**Kick-off memo: six-foot folding table**

Hire firms, schools and village halls keep asking us for a six-foot folding table that seats six to eight. They set it up in minutes, use it indoors and on grass, then stack it on trolleys. Please design one.

**Volume and price.** 50,000 a year. Buyers compare prices first, so it must be cheap to make.

**Fit**
- Existing cloths and trolleys fix the top: 1820 to 1840 mm long, 750 to 765 mm wide.
- It stands level with tables that customers already own: 735 to 750 mm high.
- Folded, it is at most 55 mm thick everywhere, with no loose parts.
- Tables placed end to end must hold together in a row without tools.

**Use**
- One person carries it and sets it up: at most 17 kg.
- It carries 300 kg spread evenly, and stands a 350 N push at the tabletop in any horizontal direction while loaded.
- Somebody leaning on an end with 350 N, 50 mm from the edge, must not tip it.
- People sit on all four sides and need room for their knees.
- The legs must lock by themselves during set-up, even on an old and dirty table.
- Folded legs stay put while the table is carried, and come free by hand with at most 50 N.

**Environment.** Rain, wet grass, and storage from -20 to 50 °C. Assembly is at about 20 °C.

**Making it.** We are a general furniture maker. We have welding, machining, coating, wood and board working, press work, tube work and plastics moulding. Outside suppliers offer castings, extrusions, wire goods, rubber, textiles and standard fasteners.

Show me the main alternatives with sums, and tell me plainly where the design falls short.

# The design

## What the loads ask

- 300 kg is 2943 N, or 736 N on each of four legs.
- If one end takes the whole 350 N push, each of its legs sees 175 N at the floor, 714 mm below its pivot.
- Storage at -20 °C is 40 K below assembly temperature, which matters wherever plastic meets steel.

## Choosing the top and the folding scheme

| Choice | Taken | Rejected, and why |
|---|---|---|
| Top | Hollow, blow-moulded HDPE | 18 mm plywood: 1.829 × 0.752 × 0.018 m × 650 kg/m³ = 16 kg before any legs. Injection moulding: 1.38 m² at 20 MPa needs about 28 MN of clamping |
| Support | Two steel rails under the long sides | No rails: the top spans 1480 mm between leg frames, not 656 mm between rails, and sags (1480/656)⁴ = 26 times as much |
| Legs | Two welded frames folding toward the middle | Screw-in legs: loose parts, slow to set up |
| Lock | Knee brace past centre, with a falling ring | Sprung latch: shrugs off dirt better, but adds a spring and a release at every brace; reversed below, because of dirt |
| Sideways stiffness | Arch high between the legs | Low crossbar: in the way of knees at the ends |

Height sets the leg pivots. A leg with its foot is 714 mm long, and a cross tube of 11 mm radius lies at mid-length, so the pivots must be over 725 mm from the middle. I put them at 740 mm, which leaves 15 mm between folded feet and cross tube. An end load 50 mm from the edge then acts 110 mm outside the feet. Tipping takes 137 N × 754 / 110 = 940 N.

## A thin top that still spans

The middle field is 30 mm thick with 1.8 mm skins, tied together by pockets that rise from the lower skin. Taken at that thickness right across, it sags 5qL⁴/384EI between the rails, with q = 0.00214 N/mm², E = 900 MPa and I = 1.8 × 28.2²/2 = 716 mm⁴/mm: about 8 mm. The thinner strips beside the rails add to that.

Over the steelwork the top is only 13 mm thick, so the 31.75 mm rails finish 0.25 mm inside the 45 mm lip. Under each overhanging end the lip widens to a full-depth beam, 152 × 380 mm.

The rails are 31.75 × 25.4 × 1.5 mm tube. Each carries 1472 N, which gives 208 Nm at mid-span. That is about 160 MPa at the cross tube's hole, in S355.

## Plastic that grows on steel

HDPE outgrows steel by about 0.14 mm per metre and kelvin. At the outer fixings, 776 mm from the middle, that is 4.3 mm for 40 K. Twelve brackets on the rails therefore have 16 × 7.5 mm slots for 4 mm rivets, which allow ±6 mm lengthwise. A groove round the cross tube keeps the top central. Across the width the top shrinks 1.7 mm at the rivets but grows only 1.3 mm. Slots 7 mm wide would allow ±1.5 mm, 0.2 mm too little. At 7.5 mm, and set 0.2 mm nearer the middle, they allow 1.95 mm inward and 1.55 mm outward, and the 12 mm rivet heads still cover them.

## A brace that locks past centre

Each brace has an upper link of 170 mm and a lower link of 116 mm, sloping at about 38°. The line between its end pivots passes 130 mm from the leg pivot. The push puts 175 × 714 / 130 = 960 N in it, and the table's load adds about 80 N. I size for 1500 N. With play in the knee the links are estimated at up to 350 MPa. S355 would leave them hardly any margin, so they are of S500MC: 500 / 350 = 1.4.

- The knee stops 2.6° past centre, where the lower link meets the upper link's flange. A push along the brace holds it there.
- When the table is turned upright, a wire ring slides down over the knee and jams between flange and lower link. Their 7.3° wedge holds by itself above a friction of tan 3.65° = 0.064.
- The links differ by 54 mm, close to the distance between their end pivots when folded, so they close flat. The rail pivot lies 8 mm above the leg pivot, which keeps the folded knee short of dead centre.
- The upper link's tail is about 27 mm across and the ring 25 mm inside, so the ring stays on.

The rail rivet reaches across a 6 mm spacer: 1500 N × 8.1 mm on a 7 mm pin is 360 MPa. It is therefore bolt steel; the other two pivots are bent less and are C10C.

The legs are 28.6 × 1 mm tube. At the brace rivet the push gives 175 × 546 / 577 = 166 MPa.

## Holding legs and neighbours

Folded legs snap into C-shaped clips. For rows, each end has one hook and two notches, placed so that facing tables put a hook into each other: two hooks per joint, from one moulding.

## Materials and processes at 50,000 a year

| Piece | Material | Process, and what it asks |
|---|---|---|
| Top | HDPE | Blow moulding: one wall, draft, wide radii underneath; rivet holes drilled in a jig |
| Rails, cross tube, pivot tubes | S355 | Sawn stock tube; rails drilled; powder coat, so holes have play |
| Legs | S355 | Sawn, coped to the pivot tube, drilled |
| Arches | S355 | Rolled to one radius, ends coped |
| Rail brackets | S235 | Progressive die; slot kept clear of the bend |
| Links | S500MC | Progressive die; 2.66 mm strip of this grade should not be bent tighter than its own thickness, so the upper link's bend radius is 2.7 mm |
| Lock rings | S355 wire | Bent, butt welded, zinc plated |
| Knee and leg rivets | C10C | Cold headed, set at assembly |
| Rail rivets | 23MnB4 | Cold headed, set at assembly |
| Feet, rail plugs | TPU | Injection moulding; even walls |
| Clips, hooks, mounts | PP | Injection moulding; slides for cross holes in clips and mounts |

Bought: 24 large-flange blind rivets, two hinge rivets, eight nylon washers, four nylon spacers, two M6 × 20 screws and two tube inserts.

## Building it upside down

1. Weld legs and arch to each pivot tube, and six brackets to each rail. Coat the steel.
2. Press in the feet. Rivet each knee and thread its ring on from the rail end, which the spacer later closes.
3. Rivet the braces to the legs.
4. Set both frames and the cross tube between the rails, and tighten the two screws.
5. Fit the spacers, rivet the braces to the rails and plug the rail ends.
6. Rivet clips and hook mounts to the top, bring top and frame together, and set the bracket rivets.

## Check against the memo

| Target | Verdict |
|---|---|
| Top 1820–1840 × 750–765 mm | Length met at 20 °C: 1829 mm. Width not shown: 752 mm leaves 2 mm for scatter in moulding shrinkage, so the moulded top must come out nearer 757 mm. At -20 °C the top as drawn shrinks to 2.1 and 2.6 mm under the lower limits. Question to the buyer: does that matter in storage? From -20 to 50 °C the length moves by 19 mm, of 20 mm allowed |
| Height 735–750 mm | Met: 743 mm |
| Folded at most 55 mm, no loose parts | Met: 47 mm over the stacking pads; rings and hooks stay captive |
| At most 17 kg | Met as drawn: 14 kg design mass; adding up the pieces gives nearer 15 kg. That leaves 2 kg for latches and thicker skin, not shown until they are sized and weighed |
| 300 kg spread | To be tested: rails at 160 MPa; the lower skin's step is estimated at 21 MPa with 362 kg, near HDPE's yield. Under a standing load it creeps well below that: the skin must be thicker there, and creep worked out |
| 350 N push, loaded | To be tested: lengthwise, brace estimated at 313 MPa, up to 350 MPa with knee play, for 400 N and 362 kg; sideways, the arched frames are not worked out |
| 350 N leaning on an end | Met for tipping: 940 N. Sag to be tested, estimated at 24 mm for 400 N |
| Six to eight seats, knee room on four sides | Three a side at 1829 / 3 = 610 mm, and one at each end, make eight. The outer ones on the sides face the braces: to be tested with seated people, and the braces moved if knees strike them |
| Locks by itself, even dirty | Missed in part: above a friction of about 0.6 the ring is expected to stick and need a push. The sprung latch rejected above must replace it after all; its spring and release are to be worked out, must fold into the ring's space, and add cost |
| Legs stay folded, yet come free with at most 50 N | To be tested: release estimated at 20 to 30 N a frame |
| Tables hold in a row | To be tested |
| -20 to 50 °C | Growth: met lengthwise, 4.3 of 6 mm. Across the width not shown: the 0.25 mm to spare must cover the scatter of brackets and drilled holes, or the slots must widen. PP clips and hooks at -20 °C: to be tested |
| Rain, wet grass | Missed as drawn: the 6.4 mm blow hole in one end lets water into the top and needs a plug. Fully loaded, the feet press with 736 N / 683 mm² = 1.1 MPa, several times what soft wet turf bears, and sink: they need larger pads that still fold within 55 mm. Rust inside the tubes: to be tested |
| Cheap to make | Not costed: material, tooling and assembly still to be priced |

Weak spots:
- Until its ring drops, a brace is held only by the knee's stop.
- Rings must be slid right up to the rails before folding, or the closing links pinch them. The latch that replaces the ring must cure both.
- The top should survive being sat on, but small hidden spots pass yield. It is no seat, but people will sit on it: the parison must be thicker in whole bands across those spots, as it cannot be thickened at one point, and repeated sitting tested.
- Its wall may thin to about 0.5 mm at the worst spot, so the parison must be tuned on the first shots.

Open points, not yet in the model that follows:
- Holding up release: latches, thicker skin, wider top, blow-hole plug, larger foot pads.

design.py (build123d, millimetres) builds the pieces and their assembly, and ends with product, the parts list, where each made piece names the folder of its shop programs. Its other words: bodies: what moves as one, the first standing still; joins: how the copies of a body hold; joints: a tree, each at 0 in the pose drawn; stops: copies that meet at the end of a range; loops: pins that close a linkage; followers: pushed along until they touch; order: each copy with the way it comes from, and how far; show: about six seconds of the product at work; set: formed after fitting; bends: pressed aside as the other moves; limbs: a latch, tab or flap that bends as part of its piece; carries: the load of its use; yearly: how many are made in a year; spec: the ratings, loads, sizes and flows of such a product.

FILE: design.py
"""Six-foot folding banquet table: a blow-moulded top on two steel leg frames with ring-locked knee braces."""

from math import acos, asin, atan, atan2, cos, degrees, hypot, radians, sin, sqrt, tan

from build123d import *


# Top
LENGTH, WIDTH, DEPTH, HEIGHT = 1829, 752, 45, 743
CORNER_R, EDGE_R, LIP_R = 40, 7, 6
NOTCH_Y, NOTCH_W, NOTCH_H, NOTCH_R = 250, 64, 8, 10
PAD_X, PAD_L, PAD_W, PAD_H = 607, 28, 12, 2
PAD_LEAN = 65  # shallow flanks, so that the skin follows them
SKIN, PARTING, DRAFT, BLOW_D = 1.8, 23, 1, 10  # wall, mould seam above the lip and blow pin
THINNING, GATHER, BEAD = 0.3, 0.4, 0.5  # the wall's loss where it is blown furthest; its gain, and a bead, where the skins meet
LIP, BLEND = 26, 10  # hollow rim round the underside, and the radius that the skin is drawn over there
BAY, DECK, STEEP = 13, 30, 15  # thickness over the steelwork and between it, and the draft of the steps
MID_PANEL, PANEL_R = (1250, 500), 30
END_PANEL, END_POCKET = (152, 380), (320, 42)  # under each overhang the lip widens to a full-depth beam, ribbed by two long kiss-offs
GROOVE_W, GROOVE_LEAN = 27.5, 30  # it cradles the cross tube: the fixed point from which the top grows
POCKET, BAY_POCKET, RECESS, POCKET_R, KISS = (96, 34), (56, 28), (250, 28), 12, 3  # kiss-offs that tie the two skins
POCKET_X, POCKET_PITCH, POCKET_ROW, COLUMNS = 50, 66, 120, 9
BAY_POCKET_Y, ARCH_POCKET_X, CORNER_POCKET = 298, 684, (792, 246)
FIX_D, FIX_PLAY, FIX_HEAD, FIX_SPREAD = 4, 0.2, (12, 1.5), (10, 2.5)  # blind rivets whose tails peel open behind the lower skin

# Frame
RAIL_L, RAIL_W, RAIL_H, RAIL_T, RAIL_R = 1660, 25.4, 31.75, 1.5, 2.4
PIVOT_D, PIVOT_HOLE, TUBE_PLAY = 25.4, 26, 1
CROSS_D, CROSS_T, CROSS_HOLE = 22.225, 1.6, 23
TIE_D, TIE_L, TIE_HEAD, TIE_KEY, TIE_HOLE = 6, 20, (10.5, 3.3), 4, 6.6  # M6 screws draw the rails onto the cross tube
INSERT_L, INSERT_SUNK, INSERT_GRIP = 12, 2, 0.04
BRACKET_X, BRACKET_L, BRACKET_W, BRACKET_H = (215, 479, 776), 32, 22, 13  # welded inside the rails, to hold the top
BRACKET_T, BRACKET_R, BRACKET_FIX = 1.9, 3, 13
SLOT_L, SLOT_W, SLOT_IN = 16, 7.5, 0.2  # the rivets slide along and across as the top grows by 30 K and shrinks by 40 K: more room inward
PIVOT_X, LEG_Y, SPLAY = 740, 274, 1.5
LEG_D, LEG_L, TUBE_T = 28.575, 710, 1  # 1 1/8 inch tube, whose bore takes the foot
ARCH_D, ARCH_R = 19.05, 515
FOOT_D, FOOT_H, FOOT_R = 29.5, 4, 2
PLUG_L, PLUG_T, CORE_R = 16, 2.5, 1  # shanks of feet and rail plugs
BARBS, BARB_H, BARB_GRIP = 3, 0.6, 0.3  # on the feet
RIB_L, RIB_H, RIB_W, RIB_GRIP = 12, 0.6, 2, 0.3  # on the rail plugs

# Braces
UPPER_L, LOWER_L, LEG_PIN = 170, 116, 168  # between the rivets, and down the leg
RAIL_PIN_RISE = 8  # above the leg pivot: it keeps the folded knee short of dead centre
PAST_CENTRE = 2.6  # degrees at the open knee, so that a push on the brace presses it on its stop
FLANGE_Y, KNEE_R, LOWER_W, TAIL = 8.65, 8, 19, 36
UPPER_T, LOWER_T, BEND_R, FLANGE_AT = 2.66, 4.76, 2.7, 2
LINK_R, NOSE_R, BLEND_R = 1.5, 7.5, 20
WAIST, WAIST_Y, WAIST_RAMP = (74, 107), 6, 8
FLARE_AT, FLARE_R, TAIL_Y = 21, 70, 14  # the tail flares wider than the ring, and keeps it on
WEDGE_Y, WEDGE_L, WEDGE_END = 12.7, 27, (31, 37)  # the lower link widens under the ring
JOGGLE, JOGGLE_AT, JOGGLE_ANGLE = 6, 64, 18
RIVET_D, RIVET_HEAD_D, RIVET_HEAD_H, RIVET_R, CROWN = 7, 9.5, 1.8, 1.5, 0.6
SHANK_D, SET_D, PIN_HOLE, SHANK_HOLE, RIM = 5.5, 8.5, 7.3, 5.7, 0.2
END_PLAY, RAIL_PLAY = 0.4, 0.8  # on the rivets' shoulders, for the coats and the stock's scatter
WASHER_D, WASHER_BORE, WASHER_T, SPACER_L = 14, 7.4, 1.6, 6
RING_WIRE, RING_L, RING_W, RING_R, RING_Z = 3.5, 25, 12.5, 2.5, 5.3  # inside sizes, and its middle from the brace's outer face

# Leg clips and table connectors
CLIP_X, CLIP_L, CLIP_T, CLIP_BASE, CLIP_FIX = POCKET_X + POCKET_PITCH, 44, 1.8, (82, 44), (POCKET_PITCH / 2, 15)
CLIP_MOUTH, CLIP_RAMP, CLIP_FLARE, CLIP_PLAY, CLIP_GRIP = 20.4, 40, 5, 0.3, 0.4  # the mouth before its noses are rounded
HINGE_X, HINGE_D, HINGE_L, HINGE_HEAD_H, HUB_R = 863, 4, 40, 1.4, 14
HOOK_W, HOOK_T, HOOK_H, HOOK_R, HOOK_PLAY, HOOK_WALL, HOOK_WEB = 32, 7.5, 16, 1, 2, 2.4, 2
MOUNT_L, MOUNT_W, MOUNT_T, MOUNT_NOSE, MOUNT_FIX = 54, 78, 3, 14, (-31, 31)
CHEEK_T, EYE_R = 3.5, 7
TONGUE_L, TONGUE_W, TONGUE_TIP, TONGUE_GAP, DETENT = 20, 24, 1.3, 2, 1.3  # a spring whose nose holds the hook in or out

LIP_Z, BAY_Z, DECK_Z = HEIGHT - DEPTH, HEIGHT - BAY, HEIGHT - DECK
PIVOT_Z = BAY_Z - RAIL_H / 2
RAIL_PIN = LEG_PIN + UPPER_L - LOWER_L  # from the leg pivot: the links close flat
RAIL_PIN_X, RAIL_PIN_Z = PIVOT_X - RAIL_PIN, PIVOT_Z + RAIL_PIN_RISE
PACK = UPPER_T + WASHER_T + LOWER_T
LEG_PIN_Y = LEG_Y + LEG_PIN * tan(radians(SPLAY))
LOWER_Y = LEG_PIN_Y + LEG_D / 2 + END_PLAY / 2 + WASHER_T + LOWER_T  # outer faces of the links
KNEE_Y = LOWER_Y + JOGGLE
UPPER_Y = KNEE_Y + WASHER_T + UPPER_T
RAIL_Y = UPPER_Y + SPACER_L + RAIL_W / 2
CROSS_L = 2 * (RAIL_Y + RAIL_W / 2 - RAIL_T)
PIVOT_L = round(CROSS_L - TUBE_PLAY, 1)
FLANGE_TOP = FLANGE_Y + BEND_R + UPPER_T
HEAD_SINK = RIVET_HEAD_D + 2 * (RIM + END_PLAY)
WEDGE = atan((WEDGE_Y - KNEE_R) / WEDGE_L)
GRIP = WEDGE - radians(PAST_CENTRE)  # between the flange and the wedge: flat enough for the ring to lock itself
RING_AT = UPPER_L + ((RING_L + RING_WIRE / 2 - FLANGE_TOP) * cos(GRIP) - KNEE_R * cos(WEDGE) - RING_WIRE / 2) / sin(GRIP)
RING_TRAVEL = RING_AT - WASHER_D / 2 - RING_WIRE / 2
CLIP_Y = LEG_Y + (PIVOT_X - CLIP_X) * tan(radians(SPLAY))
CLIP_EAR = CLIP_T - CLIP_FIX[0] * tan(radians(DRAFT / 2))  # its thickness under a rivet
HINGE_Z = LIP_Z + NOTCH_H + HUB_R - HOOK_T
HOOK_L = LENGTH / 2 + LIP + HOOK_PLAY + HOOK_T - HINGE_X
MOUNT_Z = BAY_Z - MOUNT_T - HINGE_Z  # the mount's face, above the hinge
HOOK_SWING = 180 + degrees(atan((MOUNT_Z - HUB_R) / (MOUNT_L - MOUNT_NOSE)))


def angle_between(a, b, opposite):
    return degrees(acos((a * a + b * b - opposite * opposite) / (2 * a * b)))


# The open brace sets the leg's angle to the top.
STRUT = sqrt(UPPER_L**2 + LOWER_L**2 + 2 * UPPER_L * LOWER_L * cos(radians(PAST_CENTRE)))
SWING, FULL_SWING = (angle_between(LEG_PIN, hypot(RAIL_PIN, RAIL_PIN_RISE), brace) - degrees(atan2(RAIL_PIN_RISE, RAIL_PIN))
                     for brace in (STRUT, UPPER_L + LOWER_L))  # locked, and as the knee passes centre
LEG_PIN_X, LEG_PIN_Z = PIVOT_X - LEG_PIN * cos(radians(SWING)), PIVOT_Z - LEG_PIN * sin(radians(SWING))
SLOPE = degrees(atan2(RAIL_PIN_Z - LEG_PIN_Z, LEG_PIN_X - RAIL_PIN_X)) + angle_between(UPPER_L, STRUT, LOWER_L)
KNEE_X, KNEE_Z = RAIL_PIN_X + UPPER_L * cos(radians(SLOPE)), RAIL_PIN_Z - UPPER_L * sin(radians(SLOPE))
KNEE_SWING = 180 + PAST_CENTRE - angle_between(UPPER_L, LOWER_L, hypot(RAIL_PIN - LEG_PIN, RAIL_PIN_RISE))

SIDES = (-1, 1)
ENDS = (Rot(0, 0, 0), Rot(0, 0, 180))
CORNERS = [(end, side) for end in ENDS for side in SIDES]
CLIPS = [end * Pos(CLIP_X, side * CLIP_Y, PIVOT_Z) * Rot(0, 0, -side * SPLAY) for end, side in CORNERS]
HINGES = [end * Pos(HINGE_X, NOTCH_Y, HINGE_Z) for end in ENDS]
BRACKETS = [end * Pos(side * x, RAIL_Y - RAIL_W / 2 - BRACKET_FIX, BAY_Z) for end in ENDS for side in SIDES for x in BRACKET_X]
# Where the blind rivets enter the top
CLIP_FIXES = [clip * Pos(side * CLIP_FIX[0], side * CLIP_FIX[1], RAIL_H / 2) for clip in CLIPS for side in SIDES]
MOUNT_FIXES = [hinge * Pos(MOUNT_FIX[0], side * MOUNT_FIX[1], BAY_Z - HINGE_Z) for hinge in HINGES for side in SIDES]
FIXES = BRACKETS + CLIP_FIXES + MOUNT_FIXES
TIES = [end * Pos(0, CROSS_L / 2, PIVOT_Z) * Rot(-90, 0, 0) for end in ENDS]
BLOW_PIN = Pos(-LENGTH / 2, 0, LIP_Z + PARTING) * Rot(0, -90, 0)
ON_BASE = (Align.CENTER, Align.CENTER, Align.MIN)
HANGING = (Align.CENTER, Align.CENTER, Align.MAX)


def at_height(part, z):
    return part.edges().filter_by(lambda e: all(abs((e @ u).Z - z) < 0.01 for u in (0, 0.5, 1)))


def border(faces):
    return [e for e in Shell(faces).edges() if sum(e in f.edges() for f in faces) == 1]


def slant(inset, lean=STEEP):
    """How far the foot of a drafted wall moves when wall and floor both move by inset."""
    return inset * tan(radians(45 - lean / 2))


def loss(inset):
    """What the wall loses at the rim."""
    return THINNING if inset else 0


def corner(radius, inset):
    """The air's radius in an outside corner, or in an inside one if negative: the wall thins in the one and gathers in the other."""
    return abs(radius - inset) - 2.5 * loss(inset)


def pocket(size, depth, inset):
    """One kiss-off, from the face that lies depth under the table's surface up to the upper skin."""
    run, r, lean = (size[0] - size[1]) / 2, size[1] / 2 + slant(inset), tan(radians(STEEP))
    floor, waist, weld = depth - KISS, POCKET_R / 2, depth - 2 * SKIN - BEAD
    with BuildPart() as part:
        with BuildSketch(Plane.XZ.offset(-run)) as half:
            Polygon((0, -1), (r + POCKET_R, -1), (r + POCKET_R, 0), (r, 0), (r - floor * lean, floor), (0, floor), align=None)
            fillet(half.vertices().sort_by_distance((r, 0, 0))[0], corner(POCKET_R, inset))
            if inset:
                full = r - weld * lean + GATHER
                Polygon((0, waist), (r - waist * lean, waist), (full, weld), (full + 2 * BEAD, weld + 2 * BEAD), (0, weld + 2 * BEAD), align=None)
        extrude(half.sketch, amount=2 * run)
        revolve(half.sketch, axis=Axis((0, run, 0), (0, 0, 1)), revolution_arc=180)
        add(Rot(0, 0, 180) * part.part)
    return Pos(0, 0, HEIGHT - depth + inset) * part.part


def groove(width, depth, lean, radius, inset):
    """Section of a groove in an underside, with rounded shoulders."""
    half, land = width / 2 + slant(inset, lean), width
    floor = half - depth * tan(radians(lean))
    with BuildSketch() as section:
        Polygon((-land, -depth), (land, -depth), (land, 0), (half, 0), (floor, depth), (-floor, depth), (-half, 0), (-land, 0), align=None)
        fillet(section.vertices().group_by(Axis.Y)[-1], corner(-radius, inset))
        fillet(section.vertices().filter_by(lambda v: abs(abs(v.X) - half) < 0.01 and abs(v.Y) < 0.01), radius - inset)
    return section.sketch


def panel(length, width, height, inset):
    """The thick middle field of the underside, upside down."""
    with BuildPart() as part:
        with BuildSketch():
            RectangleRounded(length - 2 * slant(inset), width - 2 * slant(inset), PANEL_R - slant(inset))
        extrude(amount=height, taper=STEEP)
        with BuildSketch(Plane(origin=(0, 0, height), x_dir=(1, 0, 0), z_dir=(0, 1, 0))):
            add(groove(GROOVE_W, PIVOT_Z + CROSS_D / 2 - DECK_Z + 1.5 * loss(inset), GROOVE_LEAN, BLEND, inset))
        extrude(amount=width, both=True, mode=Mode.SUBTRACT)
        fillet(border(part.faces().filter_by(lambda f: f.normal_at().Z > 0.3)), corner(BLEND, inset))
    return part.part


def top_body(inset=0):
    """The top as a solid; with an inset, the air inside it."""
    rim, deck = inset - loss(inset), DECK + loss(inset) / 2
    with BuildPart() as part:
        with BuildSketch(Plane.XY.offset(LIP_Z + PARTING)):
            RectangleRounded(LENGTH - 2 * rim, WIDTH - 2 * rim, CORNER_R - rim)
        extrude(amount=DEPTH, taper=DRAFT)
        mirror(about=Plane.XY.offset(LIP_Z + PARTING))
        with Locations((0, 0, LIP_Z + rim)):
            Box(LENGTH, WIDTH, DEPTH - 2 * rim, align=ON_BASE, mode=Mode.INTERSECT)
        fillet(part.faces().sort_by(Axis.Z)[-1].edges(), EDGE_R - rim)
        # Well inside the lip and the end panels, and the connectors' notches
        with BuildSketch(Plane.XY.offset(LIP_Z)) as well:
            RectangleRounded(LENGTH - 2 * (LIP - rim), WIDTH - 2 * (LIP - rim), CORNER_R - LIP + BLEND + rim)
            with GridLocations(LENGTH, 0, 2, 1):
                RectangleRounded(2 * (END_PANEL[0] - rim), END_PANEL[1] - 2 * rim, PANEL_R - rim, mode=Mode.SUBTRACT)
            fillet(well.vertices().filter_by(lambda v: abs(v.X) > LENGTH / 2 - 2 * LIP and abs(v.Y) < NOTCH_Y), 2 * BLEND + rim)
        extrude(amount=DEPTH - BAY + inset, taper=DRAFT - degrees(1.5 * loss(inset) / (DEPTH - BAY)), mode=Mode.SUBTRACT)
        with BuildSketch(Plane.YZ):
            with Locations([(side * NOTCH_Y, LIP_Z + rim) for side in SIDES]):
                add(groove(NOTCH_W, NOTCH_H + loss(inset), 45, NOTCH_R, inset))
        extrude(amount=LENGTH, both=True, mode=Mode.SUBTRACT)
        fillet(border(part.faces().filter_by(lambda f: f.normal_at().Z < -0.5 and f.center().Z < DECK_Z)), LIP_R - rim)
        # Thick panel between the folded steelwork
        add(Pos(0, 0, BAY_Z + inset) * Rot(180, 0, 0) * panel(*MID_PANEL, deck - BAY, inset))
        fillet(at_height(part, BAY_Z + inset), corner(-BLEND, inset))
        # Stacking pads; the wall is full at them and under the table's surface
        pads = [end * Pos(PAD_X, side * (WIDTH - LIP) / 2, LIP_Z + inset) * Rot(180, 0, 0) for end, side in CORNERS]
        if inset:
            with Locations(pads):
                Box(PAD_L + PAD_W / 2, LIP, SKIN, align=ON_BASE, mode=Mode.SUBTRACT)
            with Locations((0, 0, HEIGHT)):
                Box(LENGTH - LIP, WIDTH - LIP, SKIN, align=HANGING, mode=Mode.SUBTRACT)
        with BuildPart(mode=Mode.PRIVATE) as pad:
            with BuildSketch():
                SlotOverall(PAD_L - 2 * slant(inset, PAD_LEAN), PAD_W - 2 * slant(inset, PAD_LEAN))
            extrude(amount=PAD_H, taper=PAD_LEAN)
        add([place * pad.part for place in pads])
        # Kiss-offs in close staggered rows; a long one over each brace takes it and its ring when folded
        deep, shallow, recess = pocket(POCKET, deck, inset), pocket(BAY_POCKET, BAY, inset), pocket(RECESS, BAY, inset)
        columns, lengthwise = [POCKET_X + POCKET_PITCH * k for k in range(COLUMNS)], Rot(0, 0, 90)
        pockets = [Pos(x, POCKET_ROW * (j - 1.5 + k % 2 / 2)) * deep for k, x in enumerate(columns) for j in range(4 - k % 2)]
        pockets += [Pos((LENGTH - END_POCKET[1]) / 2 - LIP - POCKET_PITCH * k, 0) * pocket(END_POCKET, DEPTH + loss(inset), inset) for k in range(2)]
        pockets += [Pos(ARCH_POCKET_X, POCKET_PITCH * (j - 3.5)) * lengthwise * shallow for j in range(8)]
        for side in SIDES:
            pockets += [Pos(x, side * BAY_POCKET_Y) * shallow for x in columns[:-2]]
            pockets += [Pos(CORNER_POCKET[0], side * CORNER_POCKET[1]) * shallow, Pos(PIVOT_X - RAIL_PIN / 2, side * (UPPER_Y - RING_Z)) * lengthwise * recess]
        add([end * tool for end in ENDS for tool in pockets], mode=Mode.SUBTRACT)
    return part.part


def make_top():
    blow_hole = BLOW_PIN * Cylinder(BLOW_D / 2 - SKIN, 4 * SKIN)
    with BuildPart() as part:
        add(top_body())
        add([top_body(SKIN), blow_hole], mode=Mode.SUBTRACT)
        with Locations(FIXES):
            Cylinder((FIX_D + FIX_PLAY) / 2, 2 * SKIN, align=ON_BASE, mode=Mode.SUBTRACT)
    return part.part


def make_rail():
    """Its inner wall, at -y, carries the three cross tubes."""
    with BuildPart() as part:
        with BuildSketch(Plane.YZ):
            RectangleRounded(RAIL_W, RAIL_H, RAIL_R)
            RectangleRounded(RAIL_W - 2 * RAIL_T, RAIL_H - 2 * RAIL_T, RAIL_R - RAIL_T, mode=Mode.SUBTRACT)
        extrude(amount=RAIL_L / 2, both=True)
        with BuildSketch(Plane.XZ):
            Circle(CROSS_HOLE / 2)
            with GridLocations(2 * PIVOT_X, 0, 2, 1):
                Circle(PIVOT_HOLE / 2)
        extrude(amount=RAIL_W, mode=Mode.SUBTRACT)
        for way, d in ((1, PIN_HOLE), (-1, SHANK_HOLE)):
            with BuildSketch(Plane.XZ), Locations((0, RAIL_PIN_RISE)), GridLocations(2 * RAIL_PIN_X, 0, 2, 1):
                Circle(d / 2)
            extrude(amount=way * RAIL_W, mode=Mode.SUBTRACT)
        with BuildSketch(Plane.XZ):
            Circle(TIE_HOLE / 2)
        extrude(amount=-RAIL_W, mode=Mode.SUBTRACT)
    return part.part


def make_rail_bracket():
    """An angle whose leg is welded to the rail; its slot takes a rivet of the top."""
    with BuildPart() as part:
        with BuildSketch(Plane.YZ) as section:
            tip, heel = BRACKET_FIX - BRACKET_W, BRACKET_FIX - BRACKET_T
            Polygon((tip, 0), (tip, -BRACKET_T), (heel, -BRACKET_T), (heel, -BRACKET_H), (BRACKET_FIX, -BRACKET_H), (BRACKET_FIX, 0), align=None)
            fillet(section.vertices().sort_by_distance((heel, -BRACKET_T, 0))[0], BRACKET_T)
            fillet(section.vertices().sort_by_distance((BRACKET_FIX, 0, 0))[0], 2 * BRACKET_T)
        extrude(amount=BRACKET_L / 2, both=True)
        fillet(part.edges().filter_by(Axis.Z).group_by(Axis.Y)[0] + part.edges().filter_by(Axis.Y).group_by(Axis.Z)[0], BRACKET_R)
        with BuildSketch(), Locations((0, -SLOT_IN)):
            SlotOverall(SLOT_L, SLOT_W)
        extrude(amount=-BRACKET_T, mode=Mode.SUBTRACT)
    return part.part


def tube(d, wall, length):
    with BuildPart() as part:
        with BuildSketch(Plane.XZ):
            Circle(d / 2)
            Circle(d / 2 - wall, mode=Mode.SUBTRACT)
        extrude(amount=length / 2, both=True)
    return part.part


def make_pivot_tube():
    return tube(PIVOT_D, TUBE_T, PIVOT_L)


def make_cross_tube():
    return tube(CROSS_D, CROSS_T, CROSS_L)


LEG_ACROSS = Plane.XZ.rotated((-SPLAY, 0, 0))  # square to the pivot, in the leg's own frame


def make_leg():
    with BuildPart() as part:
        with BuildSketch():
            Circle(LEG_D / 2)
            Circle(LEG_D / 2 - TUBE_T, mode=Mode.SUBTRACT)
        extrude(amount=-LEG_L)
        with BuildSketch(LEG_ACROSS):
            Circle(PIVOT_D / 2)
        extrude(amount=LEG_D, both=True, mode=Mode.SUBTRACT)
        for way, d in ((-1, PIN_HOLE), (1, SHANK_HOLE)):
            with BuildSketch(LEG_ACROSS), Locations((0, -LEG_PIN)):
                Circle(d / 2)
            extrude(amount=way * LEG_D, mode=Mode.SUBTRACT)
    return part.part


# The legs in their frame, whose origin is the middle of the pivot tube
LEGS = [Rot(0, 0, 90 - 90 * side) * Pos(0, LEG_Y, 0) * Rot(SPLAY, 0, 0) for side in SIDES]
ARCH_ANGLE = 2 * degrees(asin((LEG_Y - LEG_D / 8) / ARCH_R))
ARCH_CENTRE = Pos(0, 0, -(PIVOT_D + ARCH_D) / 2 - ARCH_R)
ARCH_START = Plane(ARCH_CENTRE * Rot(-ARCH_ANGLE / 2, 0, 0) * Pos(0, 0, ARCH_R) * Plane.XZ.location)


def make_arch():
    with BuildPart() as part:
        with BuildSketch(ARCH_START):
            Circle(ARCH_D / 2)
            Circle(ARCH_D / 2 - TUBE_T, mode=Mode.SUBTRACT)
        revolve(axis=Axis(ARCH_CENTRE.position, (1, 0, 0)), revolution_arc=ARCH_ANGLE)
        with Locations(LEGS):
            Cylinder(LEG_D / 2, LEG_L, align=HANGING, mode=Mode.SUBTRACT)
    return part.part

def make_foot():
    """Its ring barbs are squeezed into the leg's bore."""
    crest = LEG_D / 2 - TUBE_T + BARB_GRIP
    root, step, floor = crest - BARB_H, PLUG_L / BARBS, PLUG_T - FOOT_H
    barbs = [corner for k in range(BARBS) for corner in ((crest, step * k + 2 * BARB_H), (crest, step * (k + 0.5)), (root, step * (k + 1)))]
    hollow = (root - PLUG_T, floor)
    with BuildPart() as part:
        with BuildSketch(Plane.XZ) as section:
            Polygon((0, -FOOT_H), (FOOT_D / 2, -FOOT_H), (FOOT_D / 2, 0), (root, 0), *barbs,
                    (hollow[0] + PLUG_L * tan(radians(DRAFT)), PLUG_L), hollow, (0, floor), align=None)
            fillet(section.vertices().sort_by_distance((FOOT_D / 2, -FOOT_H, 0))[0], FOOT_R)
            fillet(section.vertices().sort_by_distance((*hollow, 0))[0], CORE_R)
        revolve(axis=Axis.Z)
    return part.part

def make_rail_plug():
    w, h = RAIL_H - 2 * RAIL_T, RAIL_W - 2 * RAIL_T
    with BuildPart() as part:
        with BuildSketch():
            RectangleRounded(RAIL_H, RAIL_W, RAIL_R)
        extrude(amount=-PLUG_T)
        with BuildSketch():
            RectangleRounded(w - 2 * RIB_H, h - 2 * RIB_H, RAIL_R + CORE_R)
        extrude(amount=PLUG_L, taper=DRAFT)
        with BuildSketch(Plane.XY.offset(PLUG_L)):
            RectangleRounded(w - 2 * PLUG_T - RIB_H, h - 2 * PLUG_T - RIB_H, 2 * CORE_R)
        extrude(amount=-PLUG_L, taper=DRAFT, mode=Mode.SUBTRACT)
        fillet(part.edges(Select.LAST).group_by(Axis.Z)[0], CORE_R)
        # Crush ribs with lead-ins
        waist = RIB_W / 2 - RIB_L * tan(radians(DRAFT / 2))
        with Locations([Rot(0, 0, 90 * k) * Pos(((w, h)[k % 2] - RIB_W) / 2 + RIB_GRIP, y) for k in range(4) for y in (-h / 4, h / 4)]):
            Cone(RIB_W / 2, waist, RIB_L, align=ON_BASE)
            with Locations((0, 0, RIB_L)):
                Cone(waist, waist / 3, PLUG_T, align=ON_BASE)
    return part.part


def upper_plan(edge):
    """Corners (x, y, radius) of the upper link's blank, whose flange reaches y = edge."""
    end = UPPER_L + TAIL
    waist = [(WAIST[0], -KNEE_R), (WAIST[0] + WAIST_RAMP, -WAIST_Y), (WAIST[1] - WAIST_RAMP, -WAIST_Y), (WAIST[1], -KNEE_R)]
    tail = [(UPPER_L + FLARE_AT, -KNEE_R, FLARE_R), (end, -TAIL_Y, LINK_R), (end, edge, LINK_R), (FLANGE_AT, edge, LINK_R)]
    return [(-KNEE_R, -KNEE_R, NOSE_R), *[(*c, BLEND_R) for c in waist], *tail, (FLANGE_AT, FLANGE_Y, 0), (-KNEE_R, FLANGE_Y, NOSE_R)]


def lower_plan(length):
    """Corners (x, y, radius) of the lower link, whose rivets are that far apart."""
    half, nose = LOWER_W / 2, KNEE_R * (1 - tan(WEDGE))
    wedge = [(WEDGE_L, -WEDGE_Y), (WEDGE_END[0], -WEDGE_Y), (WEDGE_END[1], -half)]
    return [(-KNEE_R, -nose, NOSE_R), *[(*c, LOWER_T) for c in wedge], (length + half, -half, half - RIM),
            (length + half, half, half - RIM), (KNEE_R, half, BLEND_R), (-KNEE_R, nose, NOSE_R)]


def rounded(corners):
    with BuildSketch() as plan:
        Polygon(*[c[:2] for c in corners], align=None)
        for x, y, r in corners:
            if r:
                fillet(plan.vertices().sort_by_distance((x, y, 0))[0], r)
    return plan.sketch


def make_upper_link(hand=1):
    """An angle section: its flange carries the ring and stops the knee, both open and folded."""
    with BuildPart() as part:
        with BuildSketch():
            add(rounded(upper_plan(2 * FLANGE_Y)))
            split(bisect_by=Plane.XZ.offset(-FLANGE_Y))
            Circle(PIN_HOLE / 2, mode=Mode.SUBTRACT)
        extrude(amount=UPPER_T)
        with Locations(Pos(UPPER_L, 0) * Rot(180, 0, 0)):
            CounterSinkHole(PIN_HOLE / 2, HEAD_SINK / 2, counter_sink_angle=90)
        with BuildSketch(Plane.XZ.offset(-FLANGE_Y)), Locations((FLANGE_AT, 0)):
            Rectangle(UPPER_L + TAIL - FLANGE_AT, UPPER_T, align=Align.MIN)
        revolve(axis=Axis((0, FLANGE_Y, UPPER_T + BEND_R), (1, 0, 0)), revolution_arc=90)
        extrude(part.faces().sort_by(Axis.Z)[-1], amount=PACK - UPPER_T - BEND_R)
        fillet(part.edges().filter_by(Axis.Y).group_by(Axis.Z)[-1], LINK_R)
        if hand < 0:
            mirror(about=Plane.XZ, mode=Mode.REPLACE)
    return part.part


def make_lower_link(hand=1):
    """Joggled from the knee's plane in to the leg. The ring jams on its wedge."""
    run = JOGGLE / tan(radians(JOGGLE_ANGLE))
    with BuildPart() as part:
        with BuildSketch(Plane.XZ):
            with BuildLine():
                FilletPolyline((-LOWER_W, LOWER_T / 2), (JOGGLE_AT, LOWER_T / 2), (JOGGLE_AT + run, JOGGLE + LOWER_T / 2),
                               (LOWER_L + LOWER_W, JOGGLE + LOWER_T / 2), radius=2 * LOWER_T)
                offset(amount=LOWER_T / 2)
            make_face()
        extrude(amount=LOWER_W, both=True)
        with BuildSketch():
            add(rounded(lower_plan(LOWER_L)))
            with Locations((LOWER_L, 0)):
                Circle(PIN_HOLE / 2, mode=Mode.SUBTRACT)
        extrude(amount=JOGGLE + LOWER_T, mode=Mode.INTERSECT)
        with Locations((0, 0, LOWER_T)):
            CounterSinkHole(SHANK_HOLE / 2, SET_D / 2, counter_sink_angle=90)
        if hand < 0:
            mirror(about=Plane.XZ, mode=Mode.REPLACE)
    return part.part


def make_ring():
    """A butt-welded loop that falls past the knee and jams round both links."""
    with BuildPart() as part:
        with BuildSketch(mode=Mode.PRIVATE) as loop:
            RectangleRounded(RING_L + RING_WIRE, RING_W + RING_WIRE, RING_R + RING_WIRE / 2)
        with BuildSketch(Plane.YZ), Locations(((RING_W + RING_WIRE) / 2, 0)):
            Circle(RING_WIRE / 2)
        sweep(path=loop.wire())
    return part.part


# Shoulder rivets: length of the shoulder, and thickness of what the shank is set in
SAG = LEG_D / 2 - TUBE_T - sqrt((LEG_D / 2 - TUBE_T) ** 2 - (RIVET_D / 2) ** 2)
KNEE_RIVET = (UPPER_T + WASHER_T, LOWER_T)
LEG_RIVET = (END_PLAY + LOWER_Y - LEG_PIN_Y + LEG_D / 2 - TUBE_T - SAG, TUBE_T + SAG + 0.05)
RAIL_RIVET = (RAIL_PLAY + UPPER_T + SPACER_L + RAIL_W - RAIL_T, RAIL_T)


def rivet(shoulder, grip):
    """As set, with its head on z = 0; the shoulder keeps the link free."""
    with BuildPart() as part:
        Cylinder(RIVET_HEAD_D / 2, RIVET_HEAD_H, align=HANGING)
        fillet(part.edges().group_by(Axis.Z)[0], RIVET_R)
        Cylinder(RIVET_D / 2, shoulder, align=ON_BASE)
        Cylinder(SHANK_D / 2, shoulder + grip, align=ON_BASE)
        with Locations((0, 0, shoulder + grip)):
            Cylinder(SET_D / 2, RIVET_HEAD_H, align=ON_BASE)
        fillet(part.edges().group_by(Axis.Z)[-1], RIVET_R)
    return part.part


def make_knee_rivet():
    """Both heads are countersunk and barely crowned, so that the ring slides over them."""
    shoulder, head, tail = KNEE_RIVET[0], RIVET_HEAD_D / 2, SET_D / 2
    with BuildPart() as part:
        with BuildSketch(Plane.XZ):
            with BuildLine():
                TangentArc((0, -CROWN), (head, 0), tangent=(1, 0))
                Polyline((head, 0), (head, RIM), (RIVET_D / 2, RIM + head - RIVET_D / 2), (RIVET_D / 2, shoulder), (SHANK_D / 2, shoulder),
                         (SHANK_D / 2, PACK - tail + SHANK_D / 2), (tail, PACK))
                TangentArc((0, PACK + CROWN), (tail, PACK), tangent=(1, 0))
                Line((0, -CROWN), (0, PACK + CROWN))
            make_face()
        revolve(axis=Axis.Z)
    return part.part


def make_leg_rivet():
    return rivet(*LEG_RIVET)


def make_rail_rivet():
    return rivet(*RAIL_RIVET)


def make_leg_clip():
    """Two jaws that close behind the folded leg, whose axis is x; the base runs on past them for the rivets."""
    r, ramp, (length, width) = LEG_D / 2 + CLIP_T / 2, radians(CLIP_RAMP), CLIP_BASE
    side, nose = r + CLIP_PLAY, (CLIP_MOUTH + CLIP_T) / 2
    knee_z, nose_z = [(y * cos(ramp) - r + CLIP_GRIP) / sin(ramp) for y in (side, nose)]
    with BuildPart() as part:
        with BuildSketch(Plane.YZ):
            with BuildLine():
                FilletPolyline((side, r), (side, knee_z), (nose, nose_z), (nose + CLIP_FLARE * sin(ramp), nose_z - CLIP_FLARE * cos(ramp)), radius=CLIP_T)
                offset(amount=CLIP_T / 2)
            make_face()
            mirror(about=Plane.YZ)
        extrude(amount=CLIP_L / 2, taper=DRAFT / 2, both=True)
        with BuildSketch(Plane.YZ):
            with Locations((0, RAIL_H / 2)):
                Rectangle(width, 2 * CLIP_T)
            Circle(LEG_D / 2, mode=Mode.SUBTRACT)
        extrude(amount=length / 2, taper=DRAFT / 2, both=True)
        split(bisect_by=Plane.XY.offset(RAIL_H / 2), keep=Keep.BOTTOM)
        fillet(part.edges().filter_by(lambda e: e.center().Z > r / 2 and abs(e.length - CLIP_L / 2) < 0.1), CORE_R)
        with Locations([(way * CLIP_FIX[0], way * CLIP_FIX[1]) for way in SIDES]):
            Cylinder((FIX_D + FIX_PLAY) / 2, RAIL_H, align=ON_BASE, mode=Mode.SUBTRACT)
    return part.part


def make_connector():
    """Flips out and hooks behind the next table's lip; cored from both sides, with a notch in its hub for each end of the swing."""
    barb, bar, bore = HOOK_L - HOOK_T, HOOK_T - HUB_R, (HINGE_D + FIX_PLAY) / 2
    tip = bar + HOOK_H
    with BuildPart() as part:
        with BuildSketch(Plane.XZ) as section:
            Polygon((0, -HUB_R), (HOOK_L, -HUB_R), (HOOK_L, tip), (barb + HOOK_WALL, tip), (barb, tip - HOOK_WALL), (barb, bar), (0, bar), align=None)
            fillet(section.vertices().filter_by(lambda v: v.X > 0), HOOK_R)
            Circle(HUB_R)
            fillet(section.vertices().sort_by_distance((HUB_R, bar, 0))[0], HOOK_R)
            with Locations([Rot(0, 0, turn) * Pos(0, HUB_R + DETENT) for turn in (0, HOOK_SWING)]):
                RegularPolygon(2 * DETENT, 4, mode=Mode.SUBTRACT)
        extrude(amount=HOOK_W / 2, taper=DRAFT, both=True)
        with BuildSketch(Plane.XZ.offset(HOOK_WEB / 2)):
            Circle(HUB_R - DETENT - HOOK_WALL)
            Circle(bore + HOOK_WALL, mode=Mode.SUBTRACT)
            with BuildLine():
                FilletPolyline((2 * HOOK_WALL, bar - HOOK_T / 2), (barb + HOOK_T / 2, bar - HOOK_T / 2), (barb + HOOK_T / 2, tip - 2 * HOOK_WALL), radius=HOOK_WALL)
                offset(amount=HOOK_T / 2 - HOOK_WALL)
            make_face()
        cores = extrude(amount=HOOK_W / 2, taper=-DRAFT, mode=Mode.SUBTRACT)
        mirror(cores, about=Plane.XZ, mode=Mode.SUBTRACT)
        fillet(part.edges().filter_by(lambda e: abs(abs(e.center().Y) - HOOK_WEB / 2) < 0.01), HOOK_R)
        with Locations(Rot(90, 0, 0), Rot(-90, 0, 0)):
            Cone(bore, bore + HOOK_W / 2 * tan(radians(DRAFT)), HOOK_W / 2, align=ON_BASE, mode=Mode.SUBTRACT)
    return part.part


def make_connector_mount():
    """A plate with two cheeks, and between them a tapered tongue whose nose rides on the hook's hub."""
    rear, back, nose = MOUNT_NOSE - MOUNT_L, MOUNT_Z + MOUNT_T, MOUNT_Z - HUB_R + DETENT
    with BuildPart() as part:
        with BuildSketch(Plane.XY.offset(MOUNT_Z)), Locations((rear + MOUNT_L / 2, 0)), GridLocations(0, HINGE_L - CHEEK_T, 1, 2):
            Rectangle(MOUNT_L, CHEEK_T)
        extrude(amount=-MOUNT_Z - EYE_R, taper=DRAFT / 2)
        with BuildSketch(Plane.XZ) as cheek:
            Polygon((rear, MOUNT_Z), (-EYE_R / 2, -EYE_R), (EYE_R, -EYE_R), (MOUNT_NOSE, MOUNT_Z), align=None)
            fillet(cheek.vertices().group_by(Axis.Y)[0], EYE_R)
        extrude(amount=HINGE_L, both=True, mode=Mode.INTERSECT)
        with BuildSketch(Plane.XY.offset(MOUNT_Z)):
            with Locations((rear + MOUNT_L / 2, 0)):
                RectangleRounded(MOUNT_L, MOUNT_W, EYE_R)
            with Locations((-TONGUE_L, 0)):
                Rectangle(TONGUE_L + nose + TONGUE_GAP, TONGUE_W + 2 * TONGUE_GAP, align=(Align.MIN, Align.CENTER), mode=Mode.SUBTRACT)
            with Locations([(MOUNT_FIX[0], side * MOUNT_FIX[1]) for side in SIDES]):
                Circle((FIX_D + FIX_PLAY) / 2, mode=Mode.SUBTRACT)
        extrude(amount=MOUNT_T)
        fillet(at_height(part, MOUNT_Z).filter_by(Axis.X).filter_by(lambda e: abs(abs(e.center().Y) - (HINGE_L - CHEEK_T) / 2) < CHEEK_T), CHEEK_T / 4)
        with BuildSketch(Plane.XZ):
            Polygon((-TONGUE_L, MOUNT_Z), (-nose, MOUNT_Z), (0, MOUNT_Z - nose), (nose, MOUNT_Z), (nose, MOUNT_Z + TONGUE_TIP), (-TONGUE_L, back), align=None)
        extrude(amount=TONGUE_W / 2, both=True)
        Cylinder((HINGE_D + FIX_PLAY) / 2, HINGE_L, rotation=(90, 0, 0), mode=Mode.SUBTRACT)
    return part.part


def hollow_rivet(d, grip, head, tail):
    """As set, with its head under z = 0; head and tail are (across, high)."""
    with BuildPart() as part:
        Cylinder(head[0] / 2, head[1], align=HANGING)
        chamfer(part.edges().group_by(Axis.Z)[0], head[1] / 2)
        Cylinder(d / 2, grip, align=ON_BASE)
        with Locations((0, 0, grip)):
            Cylinder(tail[0] / 2, tail[1], align=ON_BASE)
    return part.part


def make_hinge_rivet():
    return hollow_rivet(HINGE_D, HINGE_L, (2 * HINGE_D, HINGE_HEAD_H), (1.5 * HINGE_D, HINGE_HEAD_H))


def make_blind_rivet(held):
    """Set through a piece of that thickness and the top's lower skin."""
    return hollow_rivet(FIX_D, held + SKIN, FIX_HEAD, FIX_SPREAD)


def make_tie_screw():
    with BuildPart() as part:
        Cylinder(TIE_HEAD[0] / 2, TIE_HEAD[1], align=ON_BASE)
        fillet(part.edges().group_by(Axis.Z)[-1], TIE_HEAD[0] / 5)
        Cylinder(TIE_D / 2, TIE_L, align=HANGING)
        with BuildSketch(Plane.XY.offset(TIE_HEAD[1])):
            RegularPolygon(TIE_KEY / 2, 6, major_radius=False)
        extrude(amount=-0.6 * TIE_HEAD[1], mode=Mode.SUBTRACT)
    return part.part


def sleeve(d, bore, length):
    with BuildPart() as part:
        Cylinder(d / 2, length, align=ON_BASE)
        Hole(bore / 2)
    return part.part


def make_washer():
    return sleeve(WASHER_D, WASHER_BORE, WASHER_T)


def make_spacer():
    return sleeve(WASHER_D, WASHER_BORE, SPACER_L)


def make_tube_insert():
    return sleeve(CROSS_D - 2 * CROSS_T + INSERT_GRIP, TIE_D, INSERT_L)


def brace_plane(end, side, x, y, z, slope=0):
    """x runs down the brace and z points inboard."""
    return end * Plane((x, side * y, z), x_dir=(cos(radians(slope)), 0, -sin(radians(slope))), z_dir=(0, -side, 0)).location


FRAMES = [end * Pos(PIVOT_X, 0, PIVOT_Z) * Rot(0, 90 - SWING, 0) for end in ENDS]
UPPERS = [brace_plane(*corner, RAIL_PIN_X, UPPER_Y, RAIL_PIN_Z, SLOPE) for corner in CORNERS]
LOWERS = [brace_plane(*corner, KNEE_X, KNEE_Y, KNEE_Z, SLOPE - PAST_CENTRE) for corner in CORNERS]

if __name__ == "__main__":
    rail, plug, pivot_tube, leg, arch, foot = make_rail(), make_rail_plug(), make_pivot_tube(), make_leg(), make_arch(), make_foot()
    left_upper, right_upper, left_lower, right_lower = make_upper_link(-1), make_upper_link(1), make_lower_link(-1), make_lower_link(1)
    ring, washer, spacer, tie_screw, insert = make_ring(), make_washer(), make_spacer(), make_tie_screw(), make_tube_insert()
    knee_rivet, leg_rivet, rail_rivet, hinge_rivet = make_knee_rivet(), make_leg_rivet(), make_rail_rivet(), make_hinge_rivet()
    bracket, clip, connector, mount = make_rail_bracket(), make_leg_clip(), make_connector(), make_connector_mount()
    bracket_rivet, clip_rivet, mount_rivet = make_blind_rivet(BRACKET_T), make_blind_rivet(CLIP_EAR), make_blind_rivet(MOUNT_T)
    assembly = Compound(children=[
        Location() * make_top(),  # Top-1
        *[end * Pos(0, RAIL_Y, PIVOT_Z) * rail for end in ENDS],  # Rail
        *[place * bracket for place in BRACKETS],  # Rail bracket
        *[end * Pos(RAIL_L / 2, side * RAIL_Y, PIVOT_Z) * Rot(0, -90, 0) * plug for end, side in CORNERS],  # Rail plug
        Pos(0, 0, PIVOT_Z) * make_cross_tube(),  # Cross tube-1
        *[place * Pos(0, 0, -INSERT_SUNK - INSERT_L) * insert for place in TIES],  # Tube insert
        *[place * Pos(0, 0, RAIL_T) * tie_screw for place in TIES],  # Tie screw
        *[frame * pivot_tube for frame in FRAMES],  # Pivot tube
        *[frame * arch for frame in FRAMES],  # Arch
        *[frame * place * leg for frame in FRAMES for place in LEGS],  # Leg
        *[frame * place * Pos(0, 0, -LEG_L) * foot for frame in FRAMES for place in LEGS],  # Foot
        *[place * left_upper for place in UPPERS[::2]],  # Left upper link
        *[place * right_upper for place in UPPERS[1::2]],  # Right upper link
        *[place * left_lower for place in LOWERS[::2]],  # Left lower link
        *[place * right_lower for place in LOWERS[1::2]],  # Right lower link
        *[place * Pos(RING_AT, side * (FLANGE_TOP - RING_L / 2), RING_Z) * Plane.YZ.location * ring for place, (_, side) in zip(UPPERS, CORNERS)],  # Lock ring
        *[place * Pos(UPPER_L, 0) * knee_rivet for place in UPPERS],  # Knee rivet
        *[place * Pos(LOWER_L, 0, JOGGLE - END_PLAY) * leg_rivet for place in LOWERS],  # Leg rivet
        *[place * Pos(0, 0, UPPER_T + RAIL_PLAY) * Rot(180, 0, 0) * rail_rivet for place in UPPERS],  # Rail rivet
        *[place * Pos(0, 0, -WASHER_T) * washer for place in LOWERS],  # Knee washer
        *[place * Pos(LOWER_L, 0, JOGGLE + LOWER_T) * washer for place in LOWERS],  # Leg washer
        *[place * Pos(0, 0, -SPACER_L) * spacer for place in UPPERS],  # Spacer
        *[place * clip for place in CLIPS],  # Leg clip
        *[place * mount for place in HINGES],  # Connector mount
        *[place * Rot(0, HOOK_SWING, 0) * connector for place in HINGES],  # Connector
        *[place * Rot(90, 0, 0) * Pos(0, 0, -HINGE_L / 2) * hinge_rivet for place in HINGES],  # Hinge rivet
        *[place * Pos(0, 0, -BRACKET_T) * bracket_rivet for place in BRACKETS],  # Bracket rivet
        *[place * Pos(0, 0, -CLIP_EAR) * clip_rivet for place in CLIP_FIXES],  # Clip rivet
        *[place * Pos(0, 0, -MOUNT_T) * mount_rivet for place in MOUNT_FIXES],  # Mount rivet
    ])


def point(place):
    return list(place.position)


def way(end, x, y, z):
    return point(end * Pos(x, y, z))


def each(name, count=4):
    return [f"{name}-{n + 1}" for n in range(count)]


def made(folder, material, finish, **more):
    return {"folder": folder, "material": material, "finish": finish, **more}


STEEL, LINK_STEEL, COAT, GREY, BLACK = "structural steel S355", "structural steel S500MC", "#4a4b50 paint", "#6e6f74 plastic", "#222224 plastic"
WASHER = {"bought": "nylon washer 14 x 7.4 x 1.6", "material": "PA6", "finish": BLACK}
BLIND = {"bought": "large-flange peel blind rivet for plastics 4 x 10", "material": "aluminium 5052-H32", "finish": "aluminium", "set": True}
BELOW = {"from": [0, 0, -1], "travel": 45}
ANGLES, TOP_RIVETS = each("Rail bracket", len(BRACKETS)), each("Bracket rivet", len(BRACKETS))
FITTING_RIVETS = each("Clip rivet", len(CLIP_FIXES)) + each("Mount rivet", len(MOUNT_FIXES))
bodies, joints, stops, loops, limbs, followers, bends, groups = {"top": []}, [], [], [], [], [], [], []
joins = [[name, "Top-1", "stake"] for name in TOP_RIVETS + FITTING_RIVETS]

for k, end in enumerate(ENDS, 1):
    pair, legs, pivot, arch_name = (2 * k - 1, 2 * k), f"legs {k}", f"Pivot tube-{k}", f"Arch-{k}"
    bodies[legs] = [pivot, arch_name, *[f"{name}-{n}" for n in pair for name in ("Leg", "Foot", "Leg rivet", "Leg washer")]]
    bodies[f"connector {k}"] = [f"Connector-{k}"]
    angles, unlocked = ANGLES[(k - 1) * len(ANGLES) // 2:k * len(ANGLES) // 2], {f"ring {n}": RING_TRAVEL for n in pair}
    joins += [[name, f"Rail-{k}", "weld"] for name in angles]  # MIG, a 1.5 fillet along the lower edge and up both ends of the bracket's leg
    joins += [[arch_name, pivot, "weld"], [f"Hinge rivet-{k}", f"Connector mount-{k}", "stake"], [f"Tube insert-{k}", "Cross tube-1", "press"]]
    joints += [
        # A leg frame swings from square to flat; it moves once its rings are slid up and its knees are broken.
        {"name": f"fold {k}", "type": "hinge", "on": "top", "moves": legs, "at": point(FRAMES[k - 1]), "axis": way(end, 0, 1, 0),
         "range": [SWING - FULL_SWING, SWING], "after": unlocked | {f"knee {n}": 4 * PAST_CENTRE for n in pair}, "lifted": True},
        {"name": f"flip {k}", "type": "hinge", "on": "top", "moves": f"connector {k}", "at": point(HINGES[k - 1]), "axis": way(end, 0, -1, 0),
         "range": [0, HOOK_SWING], "holds_by": [f"Connector mount-{k}", f"Connector-{k}"]},
    ]
    limbs += [{"name": f"tongue {k}", "of": f"Connector mount-{k}", "at": point(HINGES[k - 1] * Pos(-TONGUE_L, 0, MOUNT_Z + MOUNT_T / 2)),
               "box": [[-TONGUE_L, -(TONGUE_W + TONGUE_GAP) / 2, HUB_R - 2 * DETENT], [2 * DETENT, (TONGUE_W + TONGUE_GAP) / 2, MOUNT_Z + MOUNT_T]],
               "axis": way(end, 0, -1, 0), "range": [0, degrees(1.1 * DETENT / TONGUE_L)]}]
    followers += [{"joint": f"tongue {k}", "between": [f"tongue {k}", f"Connector-{k}"], "toward": -1}]
    stops += [{"joint": f"knee {pair[0]}", "at": KNEE_SWING, "between": [f"Leg-{pair[0]}", f"Leg clip-{pair[0]}"]}]
    steps = [{"put": [pivot]}, {"put": [f"Leg-{n}" for n in pair], **BELOW}, {"put": [arch_name], "from": [0, 0, -1], "travel": 720},
             {"put": [f"Foot-{n}" for n in pair], **BELOW}]
    for n, side, hand in zip(pair, SIDES, ("Left", "Right")):
        upper, lower, ring_name = f"{hand} upper link-{k}", f"{hand} lower link-{k}", f"Lock ring-{n}"
        across, out, up, over = way(end, 0, 1, 0), way(end, 0, side, 0), list(-Plane(UPPERS[n - 1]).x_dir), Plane(UPPERS[n - 1]).y_dir * side
        # Pushing both knees back through centre folds their leg frame, once the rings are slid up to the rails.
        folding = {"range": [0, KNEE_SWING], "after": unlocked, "lifted": True, "holds_by": [ring_name, lower]}
        bodies |= {f"upper link {n}": [upper], f"lower link {n}": [lower, f"Knee rivet-{n}", f"Knee washer-{n}"], f"ring {n}": [ring_name]}
        bends += [[f"Leg clip-{n}", f"Leg-{n}"]]
        joins += [[f"Leg-{n}", pivot, "weld"], [f"Leg-{n}", arch_name, "weld"], [f"Foot-{n}", f"Leg-{n}", "press"],
                  [f"Knee rivet-{n}", lower, "stake"], [f"Leg rivet-{n}", f"Leg-{n}", "stake"],
                  [f"Rail rivet-{n}", f"Rail-{1 + (out[1] < 0)}", "stake"], [f"Rail plug-{n}", f"Rail-{1 + (out[1] < 0)}", "press"]]
        joints += [
            {"name": f"brace {n}", "type": "hinge", "on": "top", "moves": f"upper link {n}", "at": point(UPPERS[n - 1]), "axis": across},
            {"name": f"knee {n}", "type": "hinge", "on": f"upper link {n}", "moves": f"lower link {n}", "at": point(LOWERS[n - 1]), "axis": across, **folding},
            {"name": f"ring {n}", "type": "slide", "on": f"upper link {n}", "moves": f"ring {n}", "at": point(UPPERS[n - 1] * Pos(RING_AT, 0, 0)), "axis": up,
             "range": [0, RING_TRAVEL], "holds_by": "hand", "slack": True},  # the ring also tilts and rattles on its link
        ]
        stops += [{"joint": f"knee {n}", "at": 0, "between": [lower, upper]},
                  {"joint": f"ring {n}", "at": 0, "between": [ring_name, lower]},
                  {"joint": f"ring {n}", "at": RING_TRAVEL, "between": [ring_name, f"Spacer-{n}"]}]
        loops += [{"between": [f"lower link {n}", legs], "at": point(LOWERS[n - 1] * Pos(LOWER_L, 0, 0)), "axis": across}]
        groups += [{"group": f"brace {n}", "steps": [
            {"put": [upper]}, {"put": [f"Knee washer-{n}"], "from": list(-over), "travel": 25}, {"put": [lower], "from": list(-over), "travel": 30},
            {"put": [f"Knee rivet-{n}"], "from": out, "travel": 15}, {"put": [ring_name], "from": up, "travel": 220}]}]
        steps += [{"put": [f"Leg washer-{n}"], "from": out, "travel": 10}, {"put": [f"@brace {n}"], "from": out, "travel": 30},
                  {"put": [f"Leg rivet-{n}"], "from": out, "travel": 45}]
    groups += [{"group": legs, "steps": steps},
               {"group": f"rail {k}", "steps": [{"put": [f"Rail-{k}"]}, {"put": angles, "from": way(end, 0, -1, 0), "travel": 25}]},
               {"group": f"connector {k}", "steps": [
                   {"put": [f"Connector mount-{k}"]}, {"put": [f"Connector-{k}"], **BELOW},
                   {"put": [f"Hinge rivet-{k}"], "from": way(end, 0, 1, 0), "travel": 45}]}]

product = {
    "name": "Folding table",
    "yearly": 50000,
    "pieces": {
        "Top": made("top", "HDPE", GREY),
        "Rail": made("rail", STEEL, COAT),
        "Rail bracket": made("rail_bracket", "mild steel S235", COAT),
        "Rail plug": made("rail_plug", "TPU", BLACK),
        "Cross tube": made("cross_tube", STEEL, COAT),
        "Pivot tube": made("pivot_tube", STEEL, COAT),
        "Arch": made("arch", STEEL, COAT),
        "Leg": made("leg", STEEL, COAT),
        "Foot": made("foot", "TPU", BLACK),
        # The links' strip is a strong cold-forming grade (EN 10149-2)
        "Left upper link": made("left_upper_link", LINK_STEEL, COAT),
        "Right upper link": made("right_upper_link", LINK_STEEL, COAT),
        "Left lower link": made("left_lower_link", LINK_STEEL, COAT),
        "Right lower link": made("right_lower_link", LINK_STEEL, COAT),
        "Lock ring": made("lock_ring", STEEL, "zinc steel"),
        "Knee rivet": made("knee_rivet", "cold-heading steel C10C", "zinc steel", set=True),
        "Leg rivet": made("leg_rivet", "cold-heading steel C10C", COAT, set=True),
        "Rail rivet": made("rail_rivet", "bolt steel 23MnB4", "zinc steel", set=True),
        "Leg clip": made("leg_clip", "PP", BLACK, flexible=True),
        "Connector mount": made("connector_mount", "PP", GREY),
        "Connector": made("connector", "PP", GREY),
        "Knee washer": WASHER,
        "Leg washer": WASHER,
        "Spacer": {"bought": "nylon spacer 14 x 7.4 x 6", "material": "PA6", "finish": BLACK},
        "Hinge rivet": {"bought": "semi-tubular rivet 4 x 43", "material": "cold-heading steel C10C", "finish": "blackened steel", "set": True},
        "Bracket rivet": BLIND,
        "Clip rivet": BLIND,
        "Mount rivet": BLIND,
        "Tube insert": {"bought": "M6 spring-steel star insert for 22.2 x 1.6 tube", "material": "spring steel", "finish": "zinc steel", "grams": 8,
                        "threads": [{"male": False, "d": TIE_D, "pitch": 1, "from": [0, 0, 0], "to": [0, 0, INSERT_L]}]},
        "Tie screw": {"bought": "ISO7380 M6x20"},
    },
    "bodies": bodies,
    "joins": joins,
    "joints": joints,
    "stops": stops,
    "loops": loops,
    "limbs": limbs,
    "followers": followers,
    "bends": bends,
    "order": [  # it is built with the top face down; the ways are those of the standing table
        *groups,
        {"group": "fitted top", "steps": [{"put": ["Top-1"]}, {"put": each("Leg clip"), **BELOW}, {"put": ["@connector 1"], **BELOW},
                                          {"put": ["@connector 2"], **BELOW}, {"put": FITTING_RIVETS, **BELOW}]},
        {"group": "tie", "steps": [{"put": ["Cross tube-1"]}, {"put": ["Tube insert-1"], "from": [0, 1, 0], "travel": 20},
                                   {"put": ["Tube insert-2"], "from": [0, -1, 0], "travel": 20}]},
        {"put": ["@legs 1"]},
        {"put": ["@legs 2"], "from": [-1, 0, 0], "travel": 100},
        {"put": ["@rail 1"], "from": [0, 1, 0], "travel": 40},
        {"put": ["@tie"], "from": [0, -1, 0], "travel": 40},
        {"put": ["Tie screw-1"], "from": [0, 1, 0], "travel": 25},
        {"put": ["@rail 2"], "from": [0, -1, 0], "travel": 40},
        {"put": ["Tie screw-2"], "from": [0, -1, 0], "travel": 25},
        {"put": each("Spacer"), "from": [0, 0, 1], "travel": 30},
        {"put": ["Rail rivet-1", "Rail rivet-4"], "from": [0, 1, 0], "travel": 45},
        {"put": ["Rail rivet-2", "Rail rivet-3"], "from": [0, -1, 0], "travel": 45},
        {"put": ["Rail plug-1", "Rail plug-2"], "from": [1, 0, 0], "travel": 25},
        {"put": ["Rail plug-3", "Rail plug-4"], "from": [-1, 0, 0], "travel": 25},
        {"put": ["@fitted top"], "from": [0, 0, 1], "travel": 50},
        {"put": TOP_RIVETS, **BELOW},
    ],
    "show": [
        {"move": {f"ring {n}": RING_TRAVEL for n in range(1, 5)}, "seconds": 1.5},
        {"move": {f"knee {n}": KNEE_SWING for n in range(1, 5)}, "seconds": 4.5},
    ],
    "carries": [{"on": ["Top-1"], "newtons": 3550}],
    "spec": {"size": [LENGTH, WIDTH, HEIGHT], "grams": 14000,
             "loads": [{"on": "Top-1", "newtons": 400, "way": push} for push in ([1, 0, 0], [0, 1, 0])]},
}
